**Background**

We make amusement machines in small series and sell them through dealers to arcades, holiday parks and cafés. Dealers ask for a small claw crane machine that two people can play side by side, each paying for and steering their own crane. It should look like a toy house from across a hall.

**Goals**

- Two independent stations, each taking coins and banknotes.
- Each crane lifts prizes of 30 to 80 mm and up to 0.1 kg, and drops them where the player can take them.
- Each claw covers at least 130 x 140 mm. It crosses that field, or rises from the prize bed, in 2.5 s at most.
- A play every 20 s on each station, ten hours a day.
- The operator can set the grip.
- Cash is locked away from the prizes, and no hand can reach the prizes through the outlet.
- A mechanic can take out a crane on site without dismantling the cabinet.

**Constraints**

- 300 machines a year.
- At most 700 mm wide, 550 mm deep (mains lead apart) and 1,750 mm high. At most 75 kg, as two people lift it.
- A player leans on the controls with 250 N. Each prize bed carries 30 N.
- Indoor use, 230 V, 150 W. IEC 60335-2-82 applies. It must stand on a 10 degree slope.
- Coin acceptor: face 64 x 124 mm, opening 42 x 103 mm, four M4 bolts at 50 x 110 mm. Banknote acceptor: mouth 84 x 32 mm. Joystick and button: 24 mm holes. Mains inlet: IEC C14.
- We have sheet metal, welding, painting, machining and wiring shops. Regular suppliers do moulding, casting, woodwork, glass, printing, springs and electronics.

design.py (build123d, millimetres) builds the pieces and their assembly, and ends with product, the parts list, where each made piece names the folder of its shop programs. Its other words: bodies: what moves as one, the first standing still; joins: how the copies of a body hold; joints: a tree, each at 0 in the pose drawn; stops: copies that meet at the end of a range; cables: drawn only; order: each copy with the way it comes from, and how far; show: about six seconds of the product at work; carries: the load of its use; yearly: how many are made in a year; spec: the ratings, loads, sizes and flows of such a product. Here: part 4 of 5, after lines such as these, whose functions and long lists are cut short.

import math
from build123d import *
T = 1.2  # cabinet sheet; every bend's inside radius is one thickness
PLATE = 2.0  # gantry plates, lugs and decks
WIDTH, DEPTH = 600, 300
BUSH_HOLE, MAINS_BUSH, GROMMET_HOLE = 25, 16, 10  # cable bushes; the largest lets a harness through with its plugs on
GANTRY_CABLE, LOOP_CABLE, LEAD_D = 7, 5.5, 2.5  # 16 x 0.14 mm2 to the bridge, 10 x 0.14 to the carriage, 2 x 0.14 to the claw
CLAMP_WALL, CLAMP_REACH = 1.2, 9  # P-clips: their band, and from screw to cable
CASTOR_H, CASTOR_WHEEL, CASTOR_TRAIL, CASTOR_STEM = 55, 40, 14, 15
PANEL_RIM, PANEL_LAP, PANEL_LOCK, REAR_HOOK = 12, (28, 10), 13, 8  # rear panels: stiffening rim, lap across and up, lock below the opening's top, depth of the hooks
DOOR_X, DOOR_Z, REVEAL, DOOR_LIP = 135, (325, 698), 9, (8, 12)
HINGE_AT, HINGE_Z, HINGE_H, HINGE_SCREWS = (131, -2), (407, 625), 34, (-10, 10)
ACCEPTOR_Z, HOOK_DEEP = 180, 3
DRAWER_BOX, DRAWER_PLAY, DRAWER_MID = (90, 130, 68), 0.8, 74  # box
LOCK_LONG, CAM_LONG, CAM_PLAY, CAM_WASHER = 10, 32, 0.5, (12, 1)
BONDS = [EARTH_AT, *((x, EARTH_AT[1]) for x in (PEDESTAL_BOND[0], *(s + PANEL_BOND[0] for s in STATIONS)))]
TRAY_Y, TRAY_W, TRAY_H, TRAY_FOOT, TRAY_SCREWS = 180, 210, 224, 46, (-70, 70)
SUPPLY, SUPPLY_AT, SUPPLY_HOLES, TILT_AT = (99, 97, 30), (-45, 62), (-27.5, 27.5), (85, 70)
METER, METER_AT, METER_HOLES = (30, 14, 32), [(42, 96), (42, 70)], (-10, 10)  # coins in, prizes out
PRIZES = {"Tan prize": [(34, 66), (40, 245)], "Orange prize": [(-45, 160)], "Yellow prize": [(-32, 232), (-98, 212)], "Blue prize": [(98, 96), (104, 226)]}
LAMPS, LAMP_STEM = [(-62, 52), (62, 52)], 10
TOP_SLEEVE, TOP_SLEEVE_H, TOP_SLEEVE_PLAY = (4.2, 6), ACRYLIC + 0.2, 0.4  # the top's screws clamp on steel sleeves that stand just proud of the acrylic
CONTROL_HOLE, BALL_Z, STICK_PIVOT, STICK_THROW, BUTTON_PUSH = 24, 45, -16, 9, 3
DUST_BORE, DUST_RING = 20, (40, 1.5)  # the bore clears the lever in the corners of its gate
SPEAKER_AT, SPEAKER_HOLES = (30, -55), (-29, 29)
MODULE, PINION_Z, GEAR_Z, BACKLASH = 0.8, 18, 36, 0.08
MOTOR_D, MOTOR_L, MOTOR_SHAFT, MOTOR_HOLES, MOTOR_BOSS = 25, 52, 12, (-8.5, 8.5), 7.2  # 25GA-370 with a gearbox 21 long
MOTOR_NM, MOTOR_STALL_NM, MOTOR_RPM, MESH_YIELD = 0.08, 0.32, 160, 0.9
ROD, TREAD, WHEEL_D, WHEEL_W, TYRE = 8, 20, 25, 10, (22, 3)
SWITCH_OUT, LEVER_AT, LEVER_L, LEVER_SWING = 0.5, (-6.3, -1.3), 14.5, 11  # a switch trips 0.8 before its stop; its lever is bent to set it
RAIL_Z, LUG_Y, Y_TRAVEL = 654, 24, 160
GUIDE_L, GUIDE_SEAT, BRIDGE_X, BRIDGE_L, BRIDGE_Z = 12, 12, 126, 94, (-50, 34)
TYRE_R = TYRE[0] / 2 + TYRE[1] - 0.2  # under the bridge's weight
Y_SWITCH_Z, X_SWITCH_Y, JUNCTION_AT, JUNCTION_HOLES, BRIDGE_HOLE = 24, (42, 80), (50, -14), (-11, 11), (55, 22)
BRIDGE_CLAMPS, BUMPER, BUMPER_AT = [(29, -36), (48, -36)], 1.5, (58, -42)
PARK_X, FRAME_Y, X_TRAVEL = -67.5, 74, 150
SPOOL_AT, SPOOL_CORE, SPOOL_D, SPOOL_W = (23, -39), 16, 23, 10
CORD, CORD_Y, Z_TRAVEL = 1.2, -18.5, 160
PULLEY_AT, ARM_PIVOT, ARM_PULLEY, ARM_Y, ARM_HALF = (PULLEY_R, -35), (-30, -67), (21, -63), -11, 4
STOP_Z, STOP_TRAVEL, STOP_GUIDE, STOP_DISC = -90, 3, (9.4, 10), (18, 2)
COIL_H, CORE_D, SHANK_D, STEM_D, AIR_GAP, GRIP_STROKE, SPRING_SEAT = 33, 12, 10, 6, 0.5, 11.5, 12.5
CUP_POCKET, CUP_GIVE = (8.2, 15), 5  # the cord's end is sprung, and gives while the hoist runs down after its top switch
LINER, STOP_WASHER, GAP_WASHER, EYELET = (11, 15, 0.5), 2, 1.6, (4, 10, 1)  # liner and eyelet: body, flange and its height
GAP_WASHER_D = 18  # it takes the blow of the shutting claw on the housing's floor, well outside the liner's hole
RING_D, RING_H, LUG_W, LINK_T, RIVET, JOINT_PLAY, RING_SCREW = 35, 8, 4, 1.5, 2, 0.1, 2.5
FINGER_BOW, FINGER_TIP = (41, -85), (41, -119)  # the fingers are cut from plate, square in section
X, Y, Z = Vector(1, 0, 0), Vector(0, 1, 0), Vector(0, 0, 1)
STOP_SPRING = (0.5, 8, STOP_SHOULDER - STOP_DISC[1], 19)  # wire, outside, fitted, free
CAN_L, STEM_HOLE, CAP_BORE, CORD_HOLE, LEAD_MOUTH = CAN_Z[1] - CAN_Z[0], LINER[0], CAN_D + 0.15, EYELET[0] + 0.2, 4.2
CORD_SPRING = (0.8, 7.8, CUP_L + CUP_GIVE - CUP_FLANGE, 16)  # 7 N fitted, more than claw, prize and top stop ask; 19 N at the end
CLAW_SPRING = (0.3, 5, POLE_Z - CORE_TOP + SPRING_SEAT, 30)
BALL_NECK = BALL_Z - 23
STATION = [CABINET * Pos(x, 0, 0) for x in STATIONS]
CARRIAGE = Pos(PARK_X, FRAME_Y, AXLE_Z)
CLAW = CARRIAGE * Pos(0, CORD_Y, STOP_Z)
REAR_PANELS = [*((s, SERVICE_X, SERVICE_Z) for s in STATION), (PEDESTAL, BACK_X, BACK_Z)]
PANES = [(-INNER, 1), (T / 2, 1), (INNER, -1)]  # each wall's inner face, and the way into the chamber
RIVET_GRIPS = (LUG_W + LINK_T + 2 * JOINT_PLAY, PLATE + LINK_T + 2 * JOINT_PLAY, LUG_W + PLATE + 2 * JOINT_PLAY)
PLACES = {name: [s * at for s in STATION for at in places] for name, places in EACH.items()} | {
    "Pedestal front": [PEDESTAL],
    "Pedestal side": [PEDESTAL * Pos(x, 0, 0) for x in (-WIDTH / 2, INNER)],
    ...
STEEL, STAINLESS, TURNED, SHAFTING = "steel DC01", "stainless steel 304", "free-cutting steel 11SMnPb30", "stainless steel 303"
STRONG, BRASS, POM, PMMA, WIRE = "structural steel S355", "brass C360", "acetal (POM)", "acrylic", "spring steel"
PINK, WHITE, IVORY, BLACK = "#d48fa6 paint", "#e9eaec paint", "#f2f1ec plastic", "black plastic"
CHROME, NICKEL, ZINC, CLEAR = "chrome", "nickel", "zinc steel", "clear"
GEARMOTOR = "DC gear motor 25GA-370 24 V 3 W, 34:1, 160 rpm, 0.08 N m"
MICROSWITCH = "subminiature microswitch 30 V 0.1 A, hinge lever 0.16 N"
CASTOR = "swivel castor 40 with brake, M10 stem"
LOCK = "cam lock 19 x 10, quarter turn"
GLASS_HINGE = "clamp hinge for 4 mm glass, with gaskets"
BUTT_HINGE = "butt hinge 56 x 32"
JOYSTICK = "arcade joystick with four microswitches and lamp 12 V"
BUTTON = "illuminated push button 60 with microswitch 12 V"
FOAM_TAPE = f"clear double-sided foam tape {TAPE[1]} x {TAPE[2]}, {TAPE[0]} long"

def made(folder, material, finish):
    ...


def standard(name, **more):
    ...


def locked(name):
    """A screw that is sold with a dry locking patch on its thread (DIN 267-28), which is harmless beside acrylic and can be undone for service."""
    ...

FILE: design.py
def unit(name, finish, grams, *threads, **more):
    return {"bought": name, "finish": finish, "grams": grams, **({"threads": list(threads)} if threads else {}), **more}


def tapped(d, pitch, start, end):
    return {"male": False, "d": d, "pitch": pitch, "from": start, "to": end}


def stem(d, pitch, z0, z1):
    return {"male": True, "d": d, "pitch": pitch, "from": (0, 0, z0), "to": (0, 0, z1)}


PIECES = {
    "Pedestal floor": made("pedestal_floor", STEEL, PINK),
    "Pedestal front": made("pedestal_front", STEEL, PINK),
    "Pedestal side": made("pedestal_side", STEEL, PINK),
    "Hand grip": made("hand_grip", "mild steel S235", PINK),
    "Pedestal back": made("pedestal_back", STEEL, PINK),
    "Outrigger rib": made("outrigger_rib", STEEL, PINK),
    "Back panel": made("back_panel", STEEL, PINK),
    "Rear hook": made("rear_hook", STEEL, WHITE),
    "Pedestal door": made("pedestal_door", STEEL, WHITE),
    "Door lug": made("door_lug", STEEL, PINK),
    "Door stop": made("door_stop", STEEL, PINK),
    "Door hasp": made("door_hasp", STEEL, PINK),
    "Door sleeve": made("door_sleeve", TURNED, ZINC),
    "Light frame": made("light_frame", PMMA, "#8fe8f5 plastic"),
    "Cabinet shell": made("cabinet_shell", STEEL, WHITE),
    "Cabinet back": made("cabinet_back", STEEL, WHITE),
    "Cabinet floor": made("cabinet_floor", STEEL, WHITE),
    "Partition": made("partition", STEEL, WHITE),
    "Door frame": made("door_frame", STEEL, WHITE),
    "Play floor": made("play_floor", STEEL, WHITE),
    "Chute": made("chute", STEEL, WHITE),
    "Console stay": made("console_stay", STEEL, WHITE),
    "Prize pocket": made("prize_pocket", STEEL, WHITE),
    "Drawer sleeve": made("drawer_sleeve", STEEL, WHITE),
    "Coin guide": made("coin_guide", "mild steel S235", WHITE),
    "Rail lug": made("rail_lug", STEEL, WHITE),
    "Service panel": made("service_panel", STEEL, WHITE),
    "Wall bracket": made("wall_bracket", STEEL, ZINC),
    "Mirror": made("mirror", PMMA, CHROME),
    "Pane": made("pane", PMMA, CLEAR),
    "Glazing strip": made("glazing_strip", STEEL, WHITE),
    "Fence": made("fence", PMMA, CLEAR),
    "Front guard": made("front_guard", PMMA, CLEAR),
    "Prize flap": made("prize_flap", PMMA, IVORY),
    "Door band": made("door_band", PMMA, "#efc3d6 plastic"),
    "Escutcheon": made("escutcheon", STEEL, "black paint"),
    "Coin panel": made("coin_panel", STEEL, WHITE),
    "Panel hook": made("panel_hook", STEEL, WHITE),
    "Drawer front": made("drawer_front", STEEL, WHITE),
    "Drawer box": made("drawer_box", STEEL, WHITE),
    "Tray": made("tray", STEEL, ZINC),
    "Main board": made("main_board", "FR4", "green plastic"),
    "Console wall": made("console_wall", STEEL, WHITE),
    "Console pan": made("console_pan", STEEL, WHITE),
    "Console rim": made("console_rim", STEEL, WHITE),
    "Console deck": made("console_deck", STEEL, ZINC),
    "Console top": made("console_top", PMMA, IVORY),
    "Ceiling": made("ceiling", STEEL, WHITE),
    "Fascia": made("fascia", STEEL, PINK),
    "Gable": made("gable", STEEL, PINK),
    "Gable pane": made("gable_pane", PMMA, IVORY),
    "Roof sheet": made("roof_sheet", STEEL, PINK),
    "Pink tile": made("tile", STEEL, PINK),
    "White tile": made("tile", STEEL, WHITE),
    "Chimney": made("chimney", "mild steel S235", WHITE),
    "Chimney cowl": made("chimney_cowl", STEEL, WHITE),
    "Rail": made("rail", "steel C45", CHROME),
    "Cross rod": made("cross_rod", "steel C45", CHROME),
    "Left plate": made("left_plate", STEEL, NICKEL),
    "Right plate": made("right_plate", STEEL, NICKEL),
    "Motor hood": made("motor_hood", STAINLESS, CHROME),
    "Guide bush": made("guide_bush", POM, IVORY),
    "Left bearing": made("left_bearing", POM, IVORY),
    "Right bearing": made("right_bearing", POM, IVORY),
    "Drive shaft": made("drive_shaft", SHAFTING, STAINLESS),
    "Shaft spacer": made("shaft_spacer", POM, IVORY),
    "Drive wheel": made("drive_wheel", POM, IVORY),
    "Idler wheel": made("idler_wheel", POM, IVORY),
    "Wheel sleeve": made("wheel_sleeve", BRASS, "brass"),
    "Gear": made("gear", POM, IVORY),
    "Pinion": made("pinion", BRASS, "brass"),
    "Carriage frame": made("carriage_frame", STRONG, NICKEL),
    "Back plate": made("back_plate", STEEL, NICKEL),
    "Axle": made("axle", SHAFTING, STAINLESS),
    "Axle spacer": made("axle_spacer", POM, IVORY),
    "Wheel": made("wheel", POM, IVORY),
    "Idler gear": made("idler_gear", POM, IVORY),
    "Idler sleeve": made("idler_sleeve", BRASS, "brass"),
    "Spool shaft": made("spool_shaft", SHAFTING, STAINLESS),
    "Spool": made("spool", POM, IVORY),
    "Pulley": made("pulley", POM, IVORY),
    "Pulley post": made("pulley_post", BRASS, "brass"),
    "Slack arm": made("slack_arm", STRONG, NICKEL),
    "Arm hub": made("arm_hub", POM, IVORY),
    "Arm post": made("arm_post", BRASS, "brass"),
    "Arm sleeve": made("arm_sleeve", BRASS, "brass"),
    "Switch spacer": made("switch_spacer", POM, IVORY),
    "Stop guide": made("stop_guide", "brass C260", "brass"),
    "Top stop": made("top_stop", SHAFTING, STAINLESS),
    "Stop collar": made("stop_collar", BRASS, "brass"),
    "Stop spring": made("stop_spring", WIRE, "steel"),
    "Front cover": made("front_cover", STAINLESS, CHROME),
    "Rear cover": made("rear_cover", STAINLESS, CHROME),
    "Claw housing": made("claw_housing", TURNED, CHROME),
    "Claw cap": made("claw_cap", TURNED, CHROME),
    "Pole piece": made("pole_piece", TURNED, ZINC),
    "Cord cup": made("cord_cup", BRASS, "brass"),
    "Cord spring": made("cord_spring", WIRE, "steel"),
    "Plunger": made("plunger", TURNED, NICKEL),
    "Claw spring": made("claw_spring", WIRE, "steel"),
    "Spider": made("spider", "mild steel S235", CHROME),
    "Claw ring": made("claw_ring", TURNED, CHROME),
    "Link collar": made("link_collar", "mild steel S235", CHROME),
    "Finger": made("finger", STRONG, CHROME),
    "Link": made("link", STEEL, CHROME),
    "Grommet": unit(f"nylon snap bush for a 10 hole in {PLATE:g} sheet", BLACK, 0.15, material="PA6"),
    "Loop grip": unit(f"nylon strain-relief bush for a {LOOP_CABLE} cable, in a 10 hole", BLACK, 0.4, material="PA6"),
    "Lead grip": unit(f"nylon strain-relief bush for a {LEAD_D} cable, in a 10 hole", BLACK, 0.4, material="PA6"),
    "Floor grommet": unit(f"nylon snap bush for a 10 hole in {T:g} sheet", BLACK, 0.15, material="PA6"),
    "Tan prize": unit("plush toy", "#c9a06a felt", 30, prop=True),
    "Orange prize": unit("plush toy", "#f2602c felt", 30, prop=True),
    "Yellow prize": unit("plush toy", "#f3d33c felt", 30, prop=True),
    "Blue prize": unit("plush toy", "#8fa8ea felt", 30, prop=True),
    "Turf": unit("artificial turf mat, 15 pile", "#4f9b4a felt", 110),
    "Tray screw": standard("TAPPING 3.5x9.5"),
    "Tilt screw": standard("TAPPING 3.5x9.5"),
    "Roof screw": standard("TAPPING 3.5x9.5"),
    "Inlet screw": standard("TAPPING 3.5x9.5"),
    "Pivot screw": locked("ISO7380 M4x8"),
    "Cabinet bolt": locked("ISO7380 M6x20"),
    "Flap screw": standard("ISO7380 M3x10"),
    "Sensor screw": locked("ISO7380 M3x6"),
    "Hinge screw": locked("ISO7380 M3x6"),
    "Acceptor screw": standard("ISO7380 M4x12"),
    "Board screw": locked("ISO7380 M3x6"),
    "Supply screw": locked("ISO7380 M3x4"),
    "Console screw": locked("ISO7380 M4x8"),
    "Top screw": standard("ISO7380 M4x10"),
    "Speaker screw": locked("ISO7380 M3x6"),
    "Cam screw": locked("ISO7380 M4x8"),
    "Rod screw": locked("ISO7380 M4x10"),
    "Wheel screw": locked("ISO7380 M4x25"),
    "Hood screw": locked("ISO7380 M3x5"),
    "Junction screw": locked("ISO7380 M3x6"),
    "Clamp screw": locked("ISO7380 M3x5"),
    "Bearing screw": locked("ISO7380 M3x8"),
    "Meter screw": locked("ISO7380 M3x6"),
    "Motor screw": locked("ISO7380 M3x5"),
    "Post screw": locked("ISO7380 M3x6"),
    "Idler screw": locked("ISO7380 M4x12"),
    "Cover screw": locked("ISO7380 M3x5"),
    "Cap screw": locked("ISO7380 M3x8"),
    "Spider screw": locked("ISO7380 M4x16"),
    "Block screw": locked("ISO4762 M2x10"),
    "Switch screw": locked("ISO4762 M2x10"),
    "Stack screw": locked("ISO4762 M2x25"),
    "Ring screw": locked("ISO4026 M2.5x3"),
    "Bill stud": standard("STUD M4x10"),
    "Earth stud": standard("STUD M4x10"),
    "Bracket stud": standard("STUD M4x10"),
    "Flap stud": standard("STUD M3x8"),
    "Corner stud": standard("STUD M3x8"),
    "Pane stud": standard("STUD M3x10"),
    "Deck stud": standard("STUD M3x10"),
    "Pulley stud": standard("STUD M3x30"),
    "Pivot stud": standard("STUD M3x22"),
    "Arm stud": standard("STUD M3x15"),
    "Bill nut": standard("ISO10511 M4"),
    "Acceptor nut": standard("ISO10511 M4"),
    "Earth nut": standard("ISO10511 M4"),
    "Bracket nut": standard("ISO10511 M4"),
    "Flap nut": standard("ISO10511 M3"),
    "Corner nut": standard("ISO10511 M3"),
    "Deck nut": standard("ISO10511 M3"),
    "Post nut": standard("ISO10511 M3"),
    "Pane nut": standard("ISO4032 M3"),
    "Castor nut": standard("ISO7040 M10"),
    "Lamp nut": standard("ISO4035 M10x1"),
    "Fence nut": standard("CLINCH M4"),
    "Fence screw": unit("knurled thumb screw DIN 464 M4 x 8", NICKEL, 8, stem(4, 0.7, 0, -8)),
    "Cabinet nut": standard("CLINCH M6"),
    "Console nut": standard("CLINCH M4"),
    "Rim nut": standard("CLINCH M4"),
    "Cover nut": standard("CLINCH M3"),
    "Hood nut": standard("CLINCH M3"),
    "Wheel nut": standard("CLINCH M4"),
    "Idler nut": standard("CLINCH M4"),
    "Sensor nut": standard("CLINCH M3"),
    "Board post": standard("STANDOFF M3x10"),
    "Frame post": standard("STANDOFF M3x22"),
    "Arm stop": standard("STANDOFF M4x16"),
    "Cam washer": unit("large washer DIN 9021 4.3 x 12 x 1", ZINC, 0.8),
    "Rod washer": standard("ISO7089 M4"),
    "Bolt washer": standard("ISO7089 M6"),
    "Bolt spacer": unit("steel spacer 6.4 x 10 x 10", ZINC, 3.6),
    "Top sleeve": unit(f"steel spacer sleeve {TOP_SLEEVE[0]} x {TOP_SLEEVE[1]} x {TOP_SLEEVE_H:g}", ZINC, 0.4),
    "Lock bush": unit("nylon shoulder bush for a 19 lock in 4 mm glass", BLACK, 0.6, material="PA6"),
    "Stop washer": standard("NYLON M10"),
    "Plunger liner": unit("flanged polymer plain bush 10 x 11 x 4", "dark grey plastic", 0.2, material="PA6"),
    "Cord eyelet": unit("nylon shoulder bush 2 x 4 with a radiused bore, flange 10", IVORY, 0.2, material="PA6"),
    "Lead sleeve": unit(f"flanged rubber strain relief that grips a {LEAD_D} lead, in a {LEAD_MOUTH} hole", "black rubber", 0.1, material="rubber"),
    "Cable clamp": unit(f"nylon P-clip for a {GANTRY_CABLE} cable", IVORY, 0.7, material="PA6"),
    "Loop clamp": unit(f"nylon P-clip for a {LOOP_CABLE} cable", IVORY, 0.6, material="PA6"),
    "Gap washer": unit(f"large nylon washer DIN 9021 6.4 x {GAP_WASHER_D} x {GAP_WASHER}", IVORY, 0.4, material="PA6"),
    "Clip": standard("DIN6799 4"),
    "Rail clip": standard("DIN6799 6"),
    "Tyre": standard("ORING 22x3"),
    "Wheel insert": standard("ORING 16x2"),
    "Bumper": standard("FOOT 10x1.5"),
    "Door buffer": unit("clear self-adhesive buffer 5 x 1", CLEAR, 0.02, material="silicone"),
    "Mirror tape": unit(FOAM_TAPE, CLEAR, 3, material="foam"),
    "Band tape": unit(FOAM_TAPE, CLEAR, 3, material="foam"),
    "Link rivet": standard(f"RIVET {RIVET}x{RIVET_GRIPS[0]:g}"),
    "Knuckle rivet": standard(f"RIVET {RIVET}x{RIVET_GRIPS[1]:g}"),
    "Root rivet": standard(f"RIVET {RIVET}x{RIVET_GRIPS[2]:g}"),
    "Axle bush": unit("flanged plain bush 6 x 8 x 4, sintered bronze", "bronze", 1, material="sintered bronze"),
    "Cable bush": unit(f"nylon snap bush for a {BUSH_HOLE} hole", BLACK, 0.5, material="PA6"),
    "Mains bush": unit("nylon snap bush for a 16 hole, 250 V", BLACK, 0.3, material="PA6"),
    "Blanking cap": unit("domed snap-in cap for a 22 hole", BLACK, 3, material="PA6"),
    "Motor": unit(GEARMOTOR, "steel", 88, *(tapped(3, 0.5, (x, 0, 0), (x, 0, -5)) for x in MOTOR_HOLES)),
    "Motor shaft": unit(GEARMOTOR, "steel", 2),
    "Limit switch": unit(MICROSWITCH, BLACK, 2),
    "Switch lever": unit(MICROSWITCH, "steel", 0.1),
    "Coil": unit("claw solenoid coil 24 V 36 W at 15% duty, 26 x 12 x 33", "copper", 52),
    "Coil cut-out": unit("self-resetting thermal cut-out 100 C, 24 V 3 A", IVORY, 0.5),
    "Junction block": unit("keyed 16-way junction connector 50 V 3 A", BLACK, 6, *(tapped(3, 0.5, (x, 0, 0), (x, 0, 6)) for x in JUNCTION_HOLES)),
    "Gantry plug": unit("keyed 16-way plug and socket 50 V 3 A", BLACK, 12),
    "Meter": unit("six-digit impulse counter 12 V 0.25 W", BLACK, 18, *(tapped(3, 0.5, (x, 0, 0), (x, 0, 6)) for x in METER_HOLES)),
    "Terminal block": unit("keyed 10-way terminal block 50 V 3 A", IVORY, 4),
    "Castor": unit(CASTOR, ZINC, 120, stem(10, 1.5, 0, CASTOR_STEM)),
    "Castor wheel": unit(CASTOR, "grey plastic", 25),
    "Lock barrel": unit(LOCK, CHROME, 14, stem(19, 1, 0, -LOCK_LONG)),
    "Lock plug": unit(LOCK, CHROME, 12, tapped(4, 0.7, (0, 0, -LOCK_LONG - 2.2), (0, 0, 6 - LOCK_LONG))),
    "Lock nut": unit("cam lock nut M19 x 1", ZINC, 3, tapped(19, 1, (0, 0, 0), (0, 0, 3))),
    "Door cam": unit("lock cam 32 long, offset 2", ZINC, 8),
    "Drawer cam": unit("lock cam 32 long, offset 8.5", ZINC, 9),
    "Panel cam": unit("lock cam 32 long, offset 7.3", ZINC, 9),
    "Door glass": unit("toughened glass 4 mm, drilled and notched R5, edges ground", CLEAR, 960, material="glass"),
    "Hinge post": unit(GLASS_HINGE, CHROME, 14, *(tapped(3, 0.5, (-1, REVEAL - HINGE_AT[1], z), (-1, REVEAL - HINGE_AT[1] - 6, z)) for z in HINGE_SCREWS)),
    "Hinge clamp": unit(GLASS_HINGE, CHROME, 45),
    "Flap hinge": unit(BUTT_HINGE, ZINC, 9),
    "Flap leaf": unit(BUTT_HINGE, ZINC, 8),
    "Coin acceptor": unit("electronic coin acceptor 12 V 1 W, face 64 x 124", CHROME, 280),
    "Bill acceptor": unit("banknote acceptor with stacker 12 V 12 W, 1.5 A peak", BLACK, 900),
    "Joystick base": unit(JOYSTICK, BLACK, 110),
    "Joystick lever": unit(JOYSTICK, CHROME, 35, stem(6, 1, BALL_NECK - STICK_PIVOT, BALL_NECK - STICK_PIVOT + 10)),
    "Joystick ball": unit("crystal ball top 35, M6", "#bcd6fa plastic", 26, tapped(6, 1, (0, 0, BALL_NECK - BALL_Z), (0, 0, BALL_NECK - BALL_Z + 12))),
    "Dust ring": unit(f"self-adhesive dust ring {DUST_BORE} x {DUST_RING[0]}", CLEAR, 2, material="PC"),
    "Button body": unit(BUTTON, "#f6e3ea plastic", 35, stem(24, 2, 0, -30)),
    "Button cap": unit(BUTTON, "#f0605a plastic", 6),
    "Button nut": unit("plastic ring nut M24 x 2", BLACK, 3, tapped(24, 2, (0, 0, 0), (0, 0, 6))),
    "Display": unit("LCD module 128 x 64, 5 V 0.4 W", "#3f6df0 plastic", 45),
    "Speaker": unit("loudspeaker 50 mm 8 ohm 2 W", BLACK, 55, *(tapped(3, 0.5, (x, 0, 0), (x, 0, 5)) for x in SPEAKER_HOLES)),
    "Power supply": unit("enclosed power supply 100-240 V to 24 V 75 W with terminal cover", "aluminium", 250, *(tapped(3, 0.5, (x, 0, 0), (x, 0, 4)) for x in SUPPLY_HOLES)),
    "Prize sensor": unit("optical prize sensor 12 V 0.3 W", BLACK, 15),
    "Tilt switch": unit("tilt switch 24 V 0.1 A", BLACK, 12),
    "Mains inlet": unit("IEC C14 mains inlet 250 V with switch and 3.15 A fuse, shrouded", BLACK, 30),
    "Cord plug": unit("IEC C13 cord connector 250 V 10 A", BLACK, 25, material="PVC"),
    "Wall plug": unit("earthed mains plug 250 V 16 A", BLACK, 45),
    "Earth tag": unit("earth ring terminal M4", "brass", 0.7, material="brass C260"),
    "Lamp": unit("downlight with M10 stem, LED 24 V 2 W", IVORY, 22, stem(10, 1, 0, LAMP_STEM)),
    "Light strip": unit("self-adhesive side-emitting LED strip 24 V 4 W", IVORY, 35),
}


# ---------------------------------------------------------------- motion
def of(name, s=None, *which):
    """Copies of a piece: all of them, those of station s, or the ones among these that are counted from 0."""
    every = [f"{name}-{k + 1}" for k in range(len(PLACES[name]))]
    own = every if s is None else every[s * len(every) // 2 : (s + 1) * len(every) // 2]
    return [own[k] for k in which] if which else own


def all_of(s, *names):
    return [copy for name in names for copy in of(name, s)]


def one(name, s=None, k=0):
    return of(name, s)[k]


def place(copy):
    name, _, k = copy.rpartition("-")
    return PLACES[name][int(k) - 1]


def way_of(copy, local=Z):
    """One of a copy's own directions, in the product."""
    return [round(v, 6) for v in (place(copy) * Pos(local)).position - place(copy).position]


def point(at, *local):
    return [round(v, 3) for v in (at * Pos(*local)).position]


def joint(name, kind, on, moves, copy, local=Z, **more):
    """A joint whose axis passes through a copy's origin."""
    return {"name": name, "type": kind, "on": on, "moves": moves, "at": point(place(copy)), "axis": way_of(copy, local), **more}


def lock_set(k, cam):
    return [one(name, None, k) for name in ("Lock plug", "Cam washer", "Cam screw")] + [cam]


def lock_body(k):
    return [one("Lock barrel", None, k), one("Lock nut", None, k)]


RATIO = GEAR_Z / PINION_Z
GAIN = RATIO * MESH_YIELD
SPOOL_NM = round(MOTOR_NM * GAIN, 3)
SPOOL_R = (SPOOL_CORE + CORD) / 2
SPOOL_TURN = int(math.degrees(Z_TRAVEL / SPOOL_R))
FLAP_SWING = 90  # until it lies under the back of the chute
HATCH_SWING = 96  # until its face meets the edge of the opening
ARM_DROP = 5.8  # until its heel lies on the frame's shelf
DOOR_SWING, FINGER_SWING = 110, 40.1
LIMITS = ("front", "back", "left", "right", "landing", "top")
TRACTION = 6  # N: rubber on chromed rod, 0.6 of the 10 N that lie on the driven wheels of bridge or carriage
NAMES = ("left", "right")


def rolling(radius):
    """A wheel drive. Its gearmotor gives 10 N or more at this radius in mm, so the wheels' grip is its limit."""
    return {"rated": TRACTION, "peak": TRACTION, "speed": round(MOTOR_RPM / RATIO * math.pi / 30 * radius)}

def station(s):
    """Bodies, joints and drives of one station."""
    n = lambda word: f"{NAMES[s]} {word}"
    c = lambda name, k=0: one(name, s, k)
    some = lambda name, *which: of(name, s, *which)
    bodies = {
        "bridge": all_of(s, "Left plate", "Right plate", "Cross rod", "Rod washer", "Rod screw", "Guide bush", "Left bearing", "Right bearing", "Bearing screw", "Wheel sleeve", "Wheel screw", "Wheel nut", "Motor hood", "Hood nut", "Hood screw", "Bumper", "Junction block", "Junction screw", "Switch screw", "Loop clamp", "Clamp screw")
        + some("Motor", 0) + some("Motor screw", 0, 1) + some("Limit switch", 0, 1, 2, 3) + some("Grommet", 0) + some("Cable clamp", 1),
        "drive shaft": all_of(s, "Drive shaft", "Shaft spacer", "Drive wheel", "Tyre") + some("Gear", 0) + some("Clip", 0, 1),
        "carriage": all_of(s, "Carriage frame", "Back plate", "Frame post", "Post screw", "Axle bush", "Idler sleeve", "Idler screw", "Idler nut", "Pulley stud", "Pulley post", "Pivot stud", "Arm post", "Arm stop", "Switch spacer", "Stack screw", "Terminal block", "Block screw", "Stop guide", "Front cover", "Rear cover", "Cover nut", "Cover screw", "Stop spring", "Lead grip", "Loop grip")
        + some("Motor", 1, 2) + some("Motor screw", 2, 3, 4, 5) + some("Limit switch", 4, 5) + some("Grommet", 1) + some("Post nut", 0, 1),
        "idler gear": some("Idler gear"),
        "spool": all_of(s, "Spool shaft", "Spool") + some("Gear", 3) + some("Clip", 6, 7),
        "slack arm": all_of(s, "Slack arm", "Arm hub", "Arm sleeve", "Arm stud") + some("Post nut", 2),
        "top pulley": some("Pulley", 0),
        "arm pulley": some("Pulley", 1),
        "top stop": all_of(s, "Top stop", "Stop collar"),
        "claw": all_of(s, "Claw housing", "Claw cap", "Cap screw", "Cord eyelet", "Lead sleeve", "Plunger liner", "Stop washer", "Coil", "Coil cut-out", "Pole piece", "Cord spring", "Claw spring", "Claw ring", "Ring screw", "Link collar", "Link rivet"),
        "plunger": all_of(s, "Plunger", "Spider", "Spider screw", "Gap washer", "Root rivet"),
        "cord cup": some("Cord cup"),
        "door": all_of(s, "Door glass", "Band tape", "Door band", "Escutcheon", "Lock bush", "Hinge clamp") + lock_body(3 * s),
        "door lock": lock_set(3 * s, c("Door cam")),
        "drawer": all_of(s, "Drawer front", "Drawer box") + lock_body(3 * s + 1),
        "drawer lock": lock_set(3 * s + 1, one("Drawer cam", None, s)),
        "flap": all_of(s, "Prize flap", "Flap leaf", "Flap screw") + some("Flap nut", 2, 3),
        "stick": all_of(s, "Joystick lever", "Joystick ball"),
        "button": some("Button cap"),
    }
    j = lambda name, kind, on, copy, local=Z, moves=None, **more: joint(n(name), kind, on if on == "frame" else n(on), n(moves or name), copy, local, **more)
    joints = [
        j("bridge", "slide", "frame", c("Guide bush"), range=[0, Y_TRAVEL]),
        j("drive shaft", "hinge", "bridge", c("Drive shaft")),
        j("carriage", "slide", "bridge", c("Cross rod"), range=[0, X_TRAVEL]),
        j("idler gear", "hinge", "carriage", c("Idler gear")),
        j("spool", "hinge", "carriage", c("Spool shaft"), range=[0, SPOOL_TURN]),
        j("hoist", "cord", "carriage", c("Claw cap"), -Z, "claw", range=[0, Z_TRAVEL]) | {"at": point(STATION[s] * CARRIAGE, 0, CORD_Y, PULLEY_AT[1])},
        j("slack arm", "hinge", "carriage", c("Arm post"), -Z, range=[0, ARM_DROP], holds_by="load"),
        j("top pulley", "hinge", "carriage", c("Pulley")),
        j("arm pulley", "hinge", "slack arm", c("Pulley", 1)),
        j("top stop", "slide", "carriage", c("Top stop"), range=[-STOP_TRAVEL, 0]),
        j("grip", "slide", "claw", c("Plunger"), moves="plunger", range=[0, GRIP_STROKE]),
        j("cord cup", "slide", "claw", c("Cord cup"), range=[0, CUP_GIVE], holds_by="load"),
        j("door", "hinge", "frame", c("Hinge post"), range=[0, DOOR_SWING], after={n("door lock"): 90}),
        j("door lock", "hinge", "door", one("Lock plug", None, 3 * s), range=[0, 90]),
        j("drawer", "slide", "frame", c("Drawer box"), -Y, range=[0, DRAWER_BOX[1] + 5], comes_out=True, after={n("drawer lock"): 90}),
        j("drawer lock", "hinge", "drawer", one("Lock plug", None, 3 * s + 1), range=[0, 90]),
        j("flap", "hinge", "frame", c("Flap hinge"), X, range=[0, FLAP_SWING], holds_by="hand"),
        j("stick", "ball", "frame", c("Joystick lever"), range={"tilt": [-STICK_THROW, STICK_THROW], "lean": [-STICK_THROW, STICK_THROW], "turn": [-180, 180]}, holds_by="hand"),
        j("button", "slide", "frame", c("Button cap"), -Z, range=[0, BUTTON_PUSH], holds_by="hand"),
    ]
    couples = [
        {"follows": n("drive shaft"), "drive": n("bridge"), "friction": True, "between": [c("Tyre"), c("Rail")]},
        {"follows": n("idler gear"), "drive": n("axle 1"), "ratio": -1, "between": [c("Idler gear"), c("Gear", 1)]},
        {"follows": n("axle 1"), "drive": n("carriage"), "friction": True, "between": [c("Wheel insert"), c("Cross rod")]},
        {"follows": n("axle 2"), "drive": n("idler gear"), "ratio": -1, "between": [c("Gear", 2), c("Idler gear")]},
        {"follows": n("hoist"), "drive": n("spool"), "ratio": round(math.radians(SPOOL_R), 4), "drum": c("Spool")},
    ]
    for k in range(2):
        bodies[f"idler wheel {k + 1}"] = some("Idler wheel", k)
        bodies[f"axle {k + 1}"] = some("Axle", k) + some("Axle spacer", k) + some("Wheel", 2 * k, 2 * k + 1) + some("Wheel insert", 2 * k, 2 * k + 1) + some("Gear", k + 1) + some("Clip", 2 * k + 2, 2 * k + 3)
        joints += [j(f"idler wheel {k + 1}", "hinge", "bridge", c("Idler wheel", k)), j(f"axle {k + 1}", "hinge", "carriage", c("Gear", k + 1))]
        couples.append({"follows": n(f"idler wheel {k + 1}"), "drive": n("bridge"), "friction": True, "between": [c("Idler wheel", k), c("Rail", k)]})
    for k, (axis, on, drive, gear, sign) in enumerate((("bridge", "bridge", "drive shaft", c("Gear"), 1), ("traverse", "carriage", "idler gear", c("Idler gear"), -1), ("hoist", "carriage", "spool", c("Gear", 3), 1))):
        bodies[f"{axis} motor"] = some("Motor shaft", k) + some("Pinion", k)
        joints.append(j(f"{axis} motor", "hinge", on, c("Motor shaft", k)))
        couples.append({"follows": n(f"{axis} motor"), "drive": n(drive), "ratio": sign * RATIO, "between": [c("Pinion", k), gear]})
    followers = [{"joint": n("top stop"), "between": [c("Top stop"), c("Claw cap")], "toward": -1}]
    for k, (limit, striker) in enumerate(zip(LIMITS, (*of("Rail lug"), c("Rear cover"), c("Rear cover"), c("Slack arm"), c("Stop collar")))):
        bodies[f"{limit} switch"] = some("Switch lever", k)
        joints.append(j(f"{limit} switch", "hinge", "bridge" if k < 4 else "carriage", c("Switch lever", k), -Y, range=[-LEVER_SWING, 0] if limit in ("back", "right") else [0, LEVER_SWING]))
        followers.append({"joint": n(f"{limit} switch"), "between": [c("Switch lever", k), striker], "toward": 1})
    loops = []
    for k in range(3):
        bodies[f"finger {k + 1}"] = some("Finger", k) + some("Knuckle rivet", k)
        bodies[f"link {k + 1}"] = some("Link", k)
        joints += [j(f"finger {k + 1}", "hinge", "plunger", c("Root rivet", k), range=[0, FINGER_SWING]), j(f"link {k + 1}", "hinge", "claw", c("Link rivet", k))]
        loops.append({"between": [n(f"link {k + 1}"), n(f"finger {k + 1}")], "at": point(place(c("Knuckle rivet", k))), "axis": way_of(c("Knuckle rivet", k))})
    stops = [
        ("bridge", 0, c("Guide bush"), "Rail lug-1"),
        ("bridge", Y_TRAVEL, c("Left plate"), "Rail lug-2"),
        ("carriage", 0, c("Rear cover"), c("Left plate")),
        ("carriage", X_TRAVEL, c("Rear cover"), c("Bumper")),
        ("top stop", 0, c("Top stop"), c("Stop guide")),
        ("top stop", -STOP_TRAVEL, c("Stop collar"), c("Stop guide")),
        ("slack arm", 0, c("Slack arm"), c("Arm stop")),
        ("slack arm", ARM_DROP, c("Slack arm"), c("Carriage frame")),
        ("grip", 0, c("Plunger"), c("Stop washer")),
        ("grip", GRIP_STROKE, c("Gap washer"), c("Claw housing")),
        ("cord cup", 0, c("Cord cup"), c("Pole piece")),
        ("cord cup", CUP_GIVE, c("Cord cup"), c("Cord eyelet")),
        ("door", 0, c("Door glass"), c("Door buffer")),
        ("drawer", 0, c("Drawer front"), c("Drawer sleeve")),
        ("flap", 0, c("Flap leaf"), "Cabinet shell-1"),
        ("flap", FLAP_SWING, c("Prize flap"), c("Chute")),
    ]
    motor = lambda k: [c("Motor", k), c("Motor shaft", k)]
    return {
        "bodies": {n(name): copies for name, copies in bodies.items()},
        "joints": joints,
        "couples": couples,
        "followers": followers,
        "loops": loops,
        "stops": [{"joint": n(name), "at": at, "between": pair} for name, at, *pair in stops],
        "springs": [
            {"copy": c("Stop spring"), "from": [n("top stop"), point(place(c("Stop spring")))], "to": [n("carriage"), point(place(c("Stop spring")), 0, 0, STOP_SPRING[2])]},
            {"copy": c("Claw spring"), "from": [n("plunger"), point(place(c("Claw spring")))], "to": [n("claw"), point(place(c("Claw spring")), 0, 0, CLAW_SPRING[2])]},
            {"copy": c("Cord spring"), "from": [n("cord cup"), point(place(c("Cord spring")))], "to": [n("claw"), point(place(c("Cord spring")), 0, 0, CORD_SPRING[2])]},
        ],
        "drives": [
            {"joint": n("bridge"), "by": motor(0), **rolling(TYRE_R)},
            {"joint": n("carriage"), "by": motor(1), **rolling(TREAD / 2)},
            # No brake: claw and prize put 0.02 N m on the gearmotor, which takes about 0.07 to turn back, and the board shorts its winding.
            {"joint": n("spool"), "by": motor(2), "rated": SPOOL_NM, "peak": round(MOTOR_STALL_NM * GAIN, 2), "speed": 6 * MOTOR_RPM / RATIO},
            # 1,750 ampere-turns pull 9.5 N with the claw open, 12.5 N on a prize of 64 and 14.5 N shut; each tip gets a tenth of it.
            {"joint": n("grip"), "by": [c("Coil"), c("Plunger")], "rated": 9.5, "peak": 14.5, "speed": 60},
        ],
        "tools": [{"on": c("Spider"), "at": point(STATION[s] * CLAW, 0, 0, FINGER_TIP[1] + 15), "payload_kg": 0.1}],
    }


def merged(key):
    return [item for s in range(2) for item in station(s)[key]]


BODIES = {
    "frame": ["Pedestal floor-1"],
    **station(0)["bodies"],
    **station(1)["bodies"],
    "pedestal door": all_of(None, "Pedestal door", "Bill acceptor", "Bill stud", "Bill nut") + lock_body(6),
    "pedestal lock": lock_set(6, "Drawer cam-3"),
    **{f"castor {k + 1}": [wheel] for k, wheel in enumerate(of("Castor wheel"))},
}
JOINTS = merged("joints") + [
    joint("pedestal door", "hinge", "frame", "pedestal door", "Door sleeve-1", range=[0, HATCH_SWING], after={"pedestal lock": 90}),
    joint("pedestal lock", "hinge", "pedestal door", "pedestal lock", "Lock plug-7", range=[0, 90]),
    *(joint(f"castor {k + 1}", "hinge", "frame", f"castor {k + 1}", wheel, holds_by=[fork, wheel]) for k, (fork, wheel) in enumerate(zip(of("Castor"), of("Castor wheel")))),
]


# ---------------------------------------------------------------- joins
def joined(how, first, second):
    """Joins the copies of one list to those of another, dealt out evenly."""
    first, second = (of(x) if isinstance(x, str) else x for x in (first, second))
    return [[copy, second[k * len(second) // len(first)], how] for k, copy in enumerate(first)]


# Welds are TIG stitches, ground flush where they show; glue is double-sided acrylic tape, unless a comment says otherwise.
JOINS = [
    *(pair for name in ("Pedestal side", "Pedestal floor", "Pedestal back", "Door lug", "Door stop", "Door hasp") for pair in joined("weld", name, "Pedestal front")),
    *(pair for name in ("Pedestal floor", "Pedestal back") for pair in joined("weld", "Pedestal side", name)),
    *joined("weld", "Pedestal back", "Pedestal floor"),
    *(pair for name in ("Pedestal floor", "Pedestal back") for pair in joined("weld", "Outrigger rib", name)),
    *joined("weld", "Hand grip", "Pedestal side"),
    *(pair for name in ("Cabinet floor", "Cabinet back", "Partition", "Door frame", "Play floor", "Chute") for pair in joined("weld", name, "Cabinet shell")),
    *(pair for name in ("Drawer sleeve", "Chute", "Prize pocket", "Partition", "Cabinet back") for pair in joined("weld", name, "Cabinet floor")),
    *joined("weld", "Play floor", "Partition"),
    *joined("weld", "Prize pocket", "Chute"),
    *joined("weld", "Coin guide", "Drawer sleeve"),
    *(pair for name in ("Cabinet shell", "Partition") for pair in joined("weld", "Rail lug", name)),
    *(pair for name in ("Cabinet shell", "Chute") for pair in joined("weld", "Console stay", name)),
    *joined("weld", "Rear hook", all_of(None, "Service panel", "Back panel")),
    *joined("weld", "Console pan", "Console wall"),
    *(pair for name in ("Console wall", "Console pan") for pair in joined("weld", "Console rim", name)),
    *joined("weld", "Drawer box", "Drawer front"),
    *joined("weld", "Panel hook", "Coin panel"),
    *(pair for name in ("Fascia", "Gable") for pair in joined("weld", name, "Roof sheet")),
    *([gable, fascia, "weld"] for gable in of("Gable") for fascia in of("Fascia")),
    *joined("weld", "Chimney cowl", "Chimney"),
    *joined("weld", "Chimney", of("White tile", None, 0, 2)),
    *(pair for name in ("Pink tile", "White tile") for pair in joined("glue", name, "Roof sheet")),
    *joined("glue", "Gable pane", "Gable"),
    *(pair for name in ("Service panel", "Mirror") for pair in joined("glue", "Mirror tape", name)),
    *(pair for name in ("Door glass", "Door band") for pair in joined("glue", "Band tape", name)),
    *joined("glue", "Escutcheon", "Door glass"),
    *(pair for name in ("Door buffer", "Front guard") for pair in joined("glue", name, "Door frame")),
    *joined("glue", "Light strip", "Pedestal front"),
    *joined("glue", "Bumper", "Right plate"),
    *joined("clamp", "Hinge clamp", "Door glass"),
    *joined("press", "Bill stud", "Pedestal door"),
    *joined("snap", "Blanking cap", "Pedestal front"),
    *joined("press", "Cabinet nut", "Cabinet floor"),
    *joined("press", "Console nut", "Console pan"),
    *joined("press", "Sensor nut", "Chute"),
    *joined("press", "Fence nut", "Play floor"),
    *joined("press", "Flap stud", "Cabinet shell"),
    *joined("press", "Earth stud", ["Cabinet back-1"] * len(BONDS) + all_of(None, "Service panel", "Pedestal back")),
    *joined("press", "Rim nut", "Console rim"),
    *joined("press", "Deck stud", "Console deck"),
    *joined("press", "Corner stud", "Cabinet back"),
    *joined("press", "Bracket stud", "Cabinet back"),
    *joined("press", "Pane stud", ["Cabinet shell-1", "Partition-1", "Cabinet shell-1"]),
    *joined("press", "Board post", "Tray"),
    *joined("snap", "Mains bush", "Partition"),
    *(pair for s in range(2) for pair in joined("snap", of("Cable bush", s), ["Cabinet shell-1", one("Play floor", s), "Cabinet floor-1", "Pedestal front-1", "Ceiling-1"])),
    *joined("press", "Cord plug", "Mains inlet"),  # it is plugged in, and its contacts' springs hold it
    *joined("glue", "Dust ring", "Console top"),
    *(pair for s in range(2) for pair in joined("stake", of("Guide bush", s), all_of(s, "Left plate", "Right plate")) + joined("press", of("Axle bush", s), all_of(s, "Carriage frame", "Back plate"))),
    *(pair for s in range(2) for pair in joined("press", of("Wheel nut", s), all_of(s, "Left plate", "Right plate"))),
    *(pair for s in range(2) for pair in joined("snap", of("Grommet", s), all_of(s, "Right plate", "Carriage frame"))),
    *joined("snap", "Lead grip", "Carriage frame"),
    *joined("snap", "Loop grip", "Rear cover"),
    *joined("snap", "Floor grommet", "Cabinet floor"),
    *(pair for name in ("Idler nut", "Cover nut", "Frame post", "Arm stop", "Pulley stud", "Pivot stud") for pair in joined("press", name, "Carriage frame")),
    *joined("press", "Arm stud", "Slack arm"),
    *joined("press", "Hood nut", "Left plate"),
    *joined("press", "Lead sleeve", "Claw housing"),
    *joined("rests", "Turf", "Play floor"),
    *(pair for name in PRIZES for pair in joined("rests", name, "Turf")),
    *joined("stake", "Left bearing", "Left plate"),
    *joined("stake", "Arm hub", "Slack arm"),
    *(pair for name in ("Coil cut-out", "Pole piece") for pair in joined("glue", name, "Coil")),  # heat-conducting silicone
    *joined("glue", "Pinion", "Motor shaft"),  # the flat carries the torque; retaining compound keeps it on
    *joined("stake", "Stop guide", "Carriage frame"),
    *joined("glue", "Stop collar", "Top stop"),  # retaining compound, against a shoulder
]


# ---------------------------------------------------------------- order of assembly
UP, DOWN, FORE, AFT, PORT, STARBOARD = (0, 0, 1), (0, 0, -1), (0, -1, 0), (0, 1, 0), (-1, 0, 0), (1, 0, 0)


def put(copies, way=None, travel=30):
    copies = of(copies) if isinstance(copies, str) and copies in PLACES else [copies] if isinstance(copies, str) else copies
    return [{"put": copies, **({"from": list(way), "travel": travel} if way else {})}]


def led(copies, *moves):
    """Put in along several straight moves, listed from the place outward."""
    return [{"put": copies, "path": [list(move) for move in moves]}]


def fit(copies, travel=30, local=Z):
    """Each copy comes along its own axis; those that come the same way share a step."""
    ways = {}
    for copy in of(copies) if isinstance(copies, str) else copies:
        ways.setdefault(tuple(way_of(copy, local)), []).append(copy)
    return [step for way, same in ways.items() for step in put(same, way, travel)]


def group(name, steps):
    return [{"group": name, "steps": steps}]


def fit_lock(k):
    barrel_, plug, nut = (one(name, None, k) for name in ("Lock barrel", "Lock plug", "Lock nut"))
    return fit([barrel_, plug]) + fit([nut])


def fasten_cam(k, *moves):
    return [step for name in ("Cam washer", "Cam screw") for step in led(of(name, None, k), *moves)]


def rear_panel_steps(k, steps):
    """With its lock open, its hooks go over the sill and its top is swung in; then the key turns the cam behind the wall."""
    at, _, (sill, _) = REAR_PANELS[k]
    steps = steps + put(of("Rear hook", None, 2 * k, 2 * k + 1), FORE) + fit_lock(7 + k) + put(of("Panel cam", None, 2 + k), FORE) + fasten_cam(7 + k, (0, -30, 0))
    swung = {"turn": {"at": point(at, 0, DEPTH, sill - PANEL_LAP[1]), "axis": list(PORT), "angle": 2.5}}
    return group(f"rear panel {k}", steps) + [step | swung for step in led([f"@rear panel {k}"], (0, 0, REAR_HOOK + 1), (0, 40, 0))]


def earth(part, *which):
    return of(f"Earth {part}", None, *which)


def earthed(rise, *which):
    """Tags and nuts go on their studs through the opening above or below them."""
    return [step for part in ("tag", "nut") for step in led(earth(part, *which), (0, -20, 0), (0, 0, rise), (0, 60, 0))]


def claw_steps(s):
    c = lambda name: of(name, s)
    steps = put(c("Claw housing")) + put(c("Plunger liner"), UP, 60) + put(c("Stop washer"), UP, 60) + put(c("Plunger"), UP, 80) + put(c("Coil"), UP, 60)
    steps += led(c("Lead sleeve"), [-8 * v for v in way_of(one("Lead sleeve", s))], (0, 0, 30)) + put(c("Coil cut-out") + c("Claw spring"), UP, 60)
    steps += put(c("Pole piece"), UP, 40) + put(c("Cord cup"), UP) + put(c("Cord spring"), UP) + put(c("Cord eyelet"), UP) + put(c("Claw cap"), UP) + fit(c("Cap screw"))
    steps += put(of("Claw ring", s, 1), DOWN, 70) + put(c("Link collar"), DOWN, 70) + put(of("Claw ring", s, 0), DOWN, 70) + fit(c("Ring screw"))
    steps += put(c("Gap washer"), DOWN) + put(c("Spider"), DOWN) + fit(c("Spider screw"))
    return steps + fit(c("Finger"), 40, X) + fit(c("Link"), 40, X) + fit(c("Root rivet")) + fit(c("Link rivet")) + fit(c("Knuckle rivet"))


def carriage_steps(s):
    c = lambda name, *which: of(name, s, *which)
    steps = put(c("Carriage frame")) + led(c("Cover nut", 0, 1), (10, 0, 0), (0, 40, 0)) + led(c("Cover nut", 2, 3), (-10, 0, 0), (0, 40, 0)) + fit(c("Cover nut", 4, 5) + c("Idler nut"), 100)
    steps += fit(c("Frame post") + c("Arm stop") + c("Pulley stud") + c("Pivot stud"), 60, -Z)
    steps += fit(c("Grommet", 1), 60) + led(c("Lead grip"), (0, 0, 10), (0, -30, 0)) + fit(c("Axle bush", 0, 1, 2), 60) + fit(c("Terminal block"), 60) + fit(c("Block screw"), 60)
    steps += put(c("Motor", 1, 2) + c("Motor shaft", 1, 2), AFT, 60) + fit(c("Motor screw", 2, 3, 4, 5), 60) + fit(c("Pinion", 1, 2), 60)
    steps += group(f"back plate {s}", put(c("Back plate")) + fit(c("Axle bush", 3, 4, 5))) + put(f"@back plate {s}", AFT, 70) + fit(c("Post screw"), 70)
    steps += put(c("Axle") + c("Spool shaft"), FORE, 100) + fit(c("Idler sleeve"), 60) + fit(c("Gear", 1, 2, 3), 60) + fit(c("Idler gear"), 60) + fit(c("Idler screw"), 60)
    steps += put(c("Axle spacer") + c("Spool"), FORE, 60) + put(c("Wheel", 0, 2), FORE) + put(c("Wheel", 1, 3), AFT, 60)
    steps += put(c("Wheel insert", 0, 2), FORE) + put(c("Wheel insert", 1, 3), AFT, 60) + put(c("Clip", 2, 3, 4, 5), UP) + led(c("Clip", 6), (0, 0, 8), (0, -30, 0)) + led(c("Clip", 7), (0, 0, 8), (0, 50, 0))
    steps += put(c("Pulley post") + c("Arm post"), FORE, 60) + group(f"arm {s}", put(c("Slack arm")) + put(c("Arm stud") + c("Arm hub"), AFT)) + put(f"@arm {s}", FORE, 60)
    steps += led(c("Stop guide"), (0, 0, 6), (0, -40, 0)) + put(c("Arm sleeve"), FORE, 60) + put(c("Pulley"), FORE, 60) + fit(c("Post nut"), 60)
    steps += put(c("Limit switch", 4) + c("Switch lever", 4), FORE, 60) + put(c("Switch spacer"), FORE, 60) + put(c("Stop collar"), FORE, 60) + put(c("Limit switch", 5) + c("Switch lever", 5), FORE, 60) + fit(c("Stack screw"), 60)
    steps += put(c("Stop spring"), DOWN) + put(c("Top stop"), DOWN, 40)
    return steps + put(c("Rear cover"), AFT, 80) + put(c("Front cover"), FORE, 40) + fit(c("Cover screw") + c("Loop grip"))


def gantry_steps(s):
    c = lambda name, *which: of(name, s, *which)
    left = put(c("Left plate")) + led(c("Hood nut"), (0, 0, -10), (70, 0, 0)) + fit(c("Wheel nut", 0)) + put(c("Guide bush", 0), FORE) + put(c("Left bearing"), STARBOARD)
    left += put(c("Limit switch", 2) + c("Switch lever", 2), STARBOARD) + fit(c("Switch screw", 4, 5), 100) + put(c("Motor", 0) + c("Motor shaft", 0), STARBOARD, 40) + fit(c("Motor screw", 0, 1)) + fit(c("Pinion", 0))
    right = put(c("Right plate")) + fit(c("Wheel nut", 1) + c("Grommet", 0)) + put(c("Guide bush", 1), FORE) + put(c("Right bearing") + c("Bumper") + c("Limit switch", 0, 1) + c("Switch lever", 0, 1), PORT) + put(c("Limit switch", 3) + c("Switch lever", 3), DOWN)
    right += fit(c("Switch screw", 0, 1, 2, 3, 6, 7) + c("Bearing screw")) + put(c("Junction block") + c("Cable clamp", 1) + c("Loop clamp"), STARBOARD) + fit(c("Junction screw") + c("Clamp screw"))
    steps = group(f"carriage {s}", carriage_steps(s)) + put(f"@carriage {s}") + put(c("Cross rod"), STARBOARD, 300)
    steps += group(f"left end {s}", left) + put(f"@left end {s}", PORT, 80) + group(f"right end {s}", right) + put(f"@right end {s}", STARBOARD) + fit(c("Rod washer")) + fit(c("Rod screw"))
    steps += put(c("Drive shaft"), STARBOARD, 320) + fit(c("Gear", 0) + c("Shaft spacer") + c("Wheel sleeve")) + fit(c("Drive wheel") + c("Idler wheel")) + fit(c("Tyre") + c("Wheel screw")) + put(c("Clip", 0, 1), UP)
    steps += put(c("Motor hood"), UP, 90) + fit(c("Hood screw"))
    return steps + group(f"claw {s}", claw_steps(s)) + put(f"@claw {s}", DOWN)


def console_steps(s):
    c = lambda name: of(name, s)
    box = put(c("Console pan")) + fit(c("Console nut"), 160) + put(c("Console wall"), FORE, 170)
    box += group(f"rim {s}", put(c("Console rim")) + fit(c("Rim nut"))) + put(f"@rim {s}", way_of(one("Console rim", s))) + put(c("Speaker"), UP, 110) + fit(c("Speaker screw"))
    deck = put(c("Console deck")) + fit(c("Deck stud"), 30, -Z) + fit(c("Joystick base") + c("Joystick lever") + c("Display"), 60, -Z) + fit(c("Deck nut"), 50) + fit(c("Console top"), 50) + fit(c("Dust ring"), 50) + fit(c("Joystick ball"))
    deck += fit(c("Button body") + c("Button cap"), 60) + fit(c("Button nut"), 60)
    return group(f"console {s}", box + group(f"deck {s}", deck) + put(f"@deck {s}", way_of(one("Console top", s)), 70) + fit(c("Top sleeve")) + fit(c("Top screw"))) + put(f"@console {s}", FORE)


def front_steps(s):
    """Flap, drawer, coin panel and console."""
    c = lambda name, *which: of(name, s, *which)
    flap = put(c("Flap hinge") + c("Flap leaf")) + put(c("Prize flap"), AFT) + fit(c("Flap screw")) + fit(c("Flap nut", 2, 3))
    drawer = put(c("Drawer front")) + put(c("Drawer box"), AFT) + fit_lock(3 * s + 1)
    panel = put(c("Coin panel")) + put(c("Panel hook"), AFT) + put(c("Coin acceptor"), FORE, 120) + fit(c("Acceptor screw")) + fit(c("Acceptor nut"), 120) + fit_lock(3 * s + 2)
    steps = group(f"flap {s}", flap) + led([f"@flap {s}"], (0, 40, 0), (-5, 0, 0), (0, 0, 730)) + fit(c("Flap nut", 0, 1), 330)
    steps += console_steps(s) + fit(c("Console screw"), 330)
    steps += group(f"drawer {s}", drawer) + put(f"@drawer {s}", FORE, 150) + led([one("Drawer cam", None, s)], (0, 4, 0), (0, 0, 30), (-40, 0, 0), (0, 320, 0)) + fasten_cam(3 * s + 1, (0, 140, 0), (0, 0, 40), (0, 180, 0))
    return steps + group(f"coin panel {s}", panel) + led([f"@coin panel {s}"], (0, 0, HOOK_DEEP + 0.3), (0, -130, 0)) + put(of("Panel cam", None, s), AFT, 320) + fasten_cam(3 * s + 2, (0, 320, 0))


def door_steps(s):
    c = lambda name: of(name, s)
    door = put(c("Door glass")) + put(c("Band tape"), FORE) + put(c("Door band") + c("Escutcheon"), FORE) + put(c("Lock bush"), AFT) + fit_lock(3 * s) + put(c("Hinge post") + c("Hinge clamp"), STARBOARD)
    steps = put(c("Door buffer"), FORE) + group(f"door {s}", door) + put(f"@door {s}", FORE) + fit(c("Hinge screw"), 320)
    return steps + led(c("Door cam"), (0, 20, 0), (30, 0, 0), (0, 300, 0)) + fasten_cam(3 * s, (0, 320, 0))


def hanging_steps(s):
    """The gantry is held between the lugs, and its rails are pushed in from behind."""
    clips = led(of("Rail clip", s, 0, 2), (0, 0, 100)) + led(of("Rail clip", s, 1), (0, 0, 12), (20, 0, 0), (0, 0, 100)) + led(of("Rail clip", s, 3), (0, 0, 12), (-20, 0, 0), (0, 0, 100))
    return group(f"gantry {s}", gantry_steps(s)) + led([f"@gantry {s}"], (0, 40, 0), (0, 0, 320)) + put(of("Rail", s), AFT, 300) + clips


def closing_steps(s):
    """Electronics and service panel."""
    c = lambda name: of(name, s)
    tray = put(c("Tray")) + put(c("Board post"), FORE) + put(all_of(s, "Main board", "Power supply", "Tilt switch", "Meter"), AFT, 40) + fit(all_of(s, "Board screw", "Supply screw", "Tilt screw", "Meter screw"), 40)
    steps = group(f"tray {s}", tray) + led([f"@tray {s}"], (0, 0, 62), (0, 140, 0)) + led(c("Tray screw"), (0, 0, 80), (0, 100, 0))
    panel = put(c("Service panel")) + put(earth("stud", len(BONDS) + s), AFT) + put(c("Mirror tape"), FORE) + put(c("Mirror") + earth("tag", len(BONDS) + s), FORE) + put(earth("nut", len(BONDS) + s), FORE)
    return steps + rear_panel_steps(s, panel)


PEDESTAL_STEPS = (
    put("Pedestal front") + put("Door lug", AFT, 450) + put("Door stop", AFT, 450) + put("Door hasp", AFT, 450) + group("pedestal floor", put("Pedestal floor") + put("Outrigger rib", UP)) + put("@pedestal floor", AFT, 450) + put("Pedestal side-1", PORT) + put("Pedestal side-2", STARBOARD)
    + put("Hand grip", AFT, 300) + group("pedestal back", put("Pedestal back") + put(earth("stud", -1), AFT)) + put("@pedestal back", AFT, 80)
    + put(all_of(None, "Castor", "Castor wheel"), DOWN) + led(of("Castor nut", None, 0, 1), (0, 0, 100), (100, 0, 0), (0, 430, 0)) + led(of("Castor nut", None, 2, 3), (0, 0, 100), (-100, 0, 0), (0, 430, 0))
    + group("pedestal door", put("Pedestal door") + put("Bill stud", FORE) + put("Bill acceptor", AFT) + fit("Bill nut", 100) + fit_lock(6) + fit("Door sleeve", 30, -Z))
    + put("@pedestal door", FORE, 120) + led(["Pivot screw-1"], (0, 0, 80), (0, 30, 0), (-60, 0, 0), (0, 430, 0)) + led(["Pivot screw-2"], (0, 0, -80), (0, 30, 0), (-60, 0, 0), (0, 430, 0))
    + led(["Drawer cam-3"], (0, 120, 0), (100, 0, 0), (0, 320, 0)) + fasten_cam(6, (0, 120, 0), (100, 0, 0), (0, 320, 0))
    + fit("Blanking cap") + fit([one("Cable bush", s, 3) for s in range(2)])
)
CABINET_STEPS = (
    group("shell", put("Cabinet shell") + put("Flap stud", FORE) + fit(of("Pane stud", None, 0, 1, 2, 3, 8, 9, 10, 11), 30, -Z)) + put("@shell") + put("Door frame", AFT, 320)
    + group("cabinet floor", put("Cabinet floor") + fit("Cabinet nut") + put("Drawer sleeve", UP) + put("Coin guide", UP)) + put("@cabinet floor", DOWN, 150)
    + [step for s in range(2) for step in group(f"chute {s}", put(of("Chute", s)) + fit(of("Sensor nut", s))) + led([f"@chute {s}"], (0, 140, 0), (0, 0, 20), (0, 180, 0))]
    + led(of("Console stay"), (0, 30, 0), (0, 0, 600)) + put("Prize pocket", AFT, 220) + group("partition", put("Partition") + fit(of("Pane stud", None, 4, 5, 6, 7), 30, -Z)) + put("@partition", AFT, 320)
    + [step for s in range(2) for step in group(f"play floor {s}", put(of("Play floor", s)) + fit(of("Fence nut", s), 20)) + put(f"@play floor {s}", AFT, 320)]
    + put("Rail lug", UP, 100) + group("back", put("Cabinet back") + put(earth("stud", *range(len(BONDS))) + of("Corner stud"), AFT) + put("Bracket stud", FORE)) + put("@back", AFT, 40)
)
ROOF_STEPS = (
    put("Roof sheet") + put("Gable", DOWN, 220) + put("Fascia", DOWN, 120) + led(["Gable pane-1"], (10, 0, 0), (0, 0, -170)) + led(["Gable pane-2"], (-10, 0, 0), (0, 0, -170)) + put(of("Pink tile") + ["White tile-2"], UP, 150)
    + [step for k in range(2) for step in group(f"chimney {k}", put(of("Chimney", None, k)) + put(of("Chimney cowl", None, k), UP) + put(of("White tile", None, 2 * k), DOWN, 60)) + put(f"@chimney {k}", UP, 150)]
)


def glazing_steps():
    steps = []
    for k, (_, way) in enumerate(PANES):
        steps += led(of("Pane", None, k), (way * 35, 0, 0), (0, 0, 410)) + led(of("Glazing strip", None, 2 * k, 2 * k + 1), (way * 35, 0, 0), (0, 0, 410)) + led(of("Pane nut", None, *range(4 * k, 4 * k + 4)), (way * 35, 0, 0), (0, 0, 410))
    return steps


ORDER = (
    PEDESTAL_STEPS + put("Light frame", UP) + put(all_of(None, "Light strip", "Bolt spacer"), UP) + group("cabinet", CABINET_STEPS) + put("@cabinet", UP)
    + [step for name in ("Bolt washer", "Cabinet bolt") for step in led(of(name), (0, 0, -120), (0, 330, 0))] + earthed(-80, -1)
    + glazing_steps() + put("Mains inlet", AFT, 40) + fit("Inlet screw") + put("Cord plug", AFT) + put("Wall plug", UP)
    + earthed(60, *range(len(BONDS))) + led(["Mains bush-1"], (60, 0, 0), (0, 0, 60), (0, 80, 0)) + led(["Floor grommet-1"], (0, 0, 90), (0, 60, 0))
    + [
        step
        for s in range(2)
        for step in put(of("Cable bush", s, 0), AFT, 320) + led(of("Cable bush", s, 1), (0, 0, 10), (-60, 0, 0), (0, 60, 0)) + led(of("Cable bush", s, 2), (0, 0, 90), (0, 80, 0))
        + [step for copies in (of("Gantry plug", s) + of("Cable clamp", s, 0), of("Corner nut", s)) for step in led(copies, (0, -9, 0), (-60, 0, 0), (0, 60, 0))]
        + led(of("Prize sensor", s), (30, 0, 0), (0, 0, 500)) + led(of("Sensor screw", s), (150, 0, 0), (0, 300, 0)) + front_steps(s) + led(of("Front guard", s), (0, 60, 0), (0, 0, 440))
        + put(of("Fence", s), UP, 440) + [step for screw in of("Fence screw", s) for step in led([screw], [20 * v for v in way_of(screw)], (0, 0, 400))]
        + led(of("Turf", s), (0, 0, 100), (0, -300, 0)) + led(all_of(s, *PRIZES), (0, 0, 90), (0, -320, 0))
        + door_steps(s) + hanging_steps(s)
    ]
    + group("ceiling", put("Ceiling") + put("Lamp", DOWN) + fit("Lamp nut") + fit([one("Cable bush", s, 4) for s in range(2)])) + put("@ceiling", UP)
    + group("roof", ROOF_STEPS) + put("@roof", UP) + led(of("Roof screw"), (0, 0, -120), (0, 320, 0))
    + closing_steps(0) + closing_steps(1) + rear_panel_steps(2, put("Back panel"))
    + put("Wall bracket", AFT) + fit("Bracket nut")
)


# ---------------------------------------------------------------- cables
def route(d, *corners):
    """Straight runs between corners, with bends of a little over three diameters' radius."""
    points = [Vector(corner) for corner in corners]
    ways = [(b - a).normalized() for a, b in zip(points, points[1:])]
    run = [(points[0], ways[0])]
    for at, before, after in zip(points[1:], ways, ways[1:]):
        back = 3.3 * d * math.tan(math.radians(before.get_angle(after)) / 2)
        run += [(at - before * back, before), (at + after * back, after)]
    return run + [(points[-1], ways[-1])]


def tied(body, origin, run):
    return [[body, point(origin, *at), [round(v, 3) for v in way]] for at, way in run]


def cable(d, finish, through):
    return {"d": d, "finish": finish, "through": through}


def two_wires(through):
    """A red and a black wire along one way."""
    beside = lambda shift: [[body, [round(v + shift, 3) for v in at], way] for body, at, way in through]
    return [cable(1.5, RED, beside(-0.5)), cable(1.5, RUBBER, beside(0.5))]


def coiled(*spine):
    """The turns of the claw's lead round its middle line, three points to a turn."""
    line = Edge.make_spline([Vector(p) for p in spine])
    count, run = 3 * int(line.length / LEAD_PITCH), []
    for k in range(count + 1):
        ahead = line.tangent_at(k / count)
        across = (Vector(1, 1, 0) - ahead * ahead.dot(Vector(1, 1, 0))).normalized()
        out = across.rotate(Axis((0, 0, 0), ahead), 120 * k)
        run.append((line.position_at(k / count) + out * LEAD_R, (ahead.cross(out) * 2 * math.pi * LEAD_R + ahead * LEAD_PITCH).normalized()))
    return run


GREY, RUBBER, RED = "light grey plastic", "black rubber", "red plastic"
LEAD_R, LEAD_PITCH, FLEX = 3.6, 3.2, 1.2  # the claw's lead is a spiral cord, heat-set in its turns
LEAD_SPINE = [(-21.5, -4, 8), (-22, -10, -10), (-22, -17, -30), (-19, -29, -49), (-12, -37, -55), (-2, -36, -45), (11, -30, -29)]
TERMINAL_X, TERMINAL_Y, MAINS_Z = SUPPLY_AT[0] + SUPPLY[0] / 2 - 6.5, TRAY_Y + T + 16, 40
BEHIND = TRAY_Y + 42  # where leads pass the board's parts


def clamped(k, d, z):
    """A point of the cable that one of the bridge's P-clips holds."""
    return BRIDGE_X + CLAMP_WALL + d / 2, BRIDGE_CLAMPS[k][0] + CLAMP_REACH, z
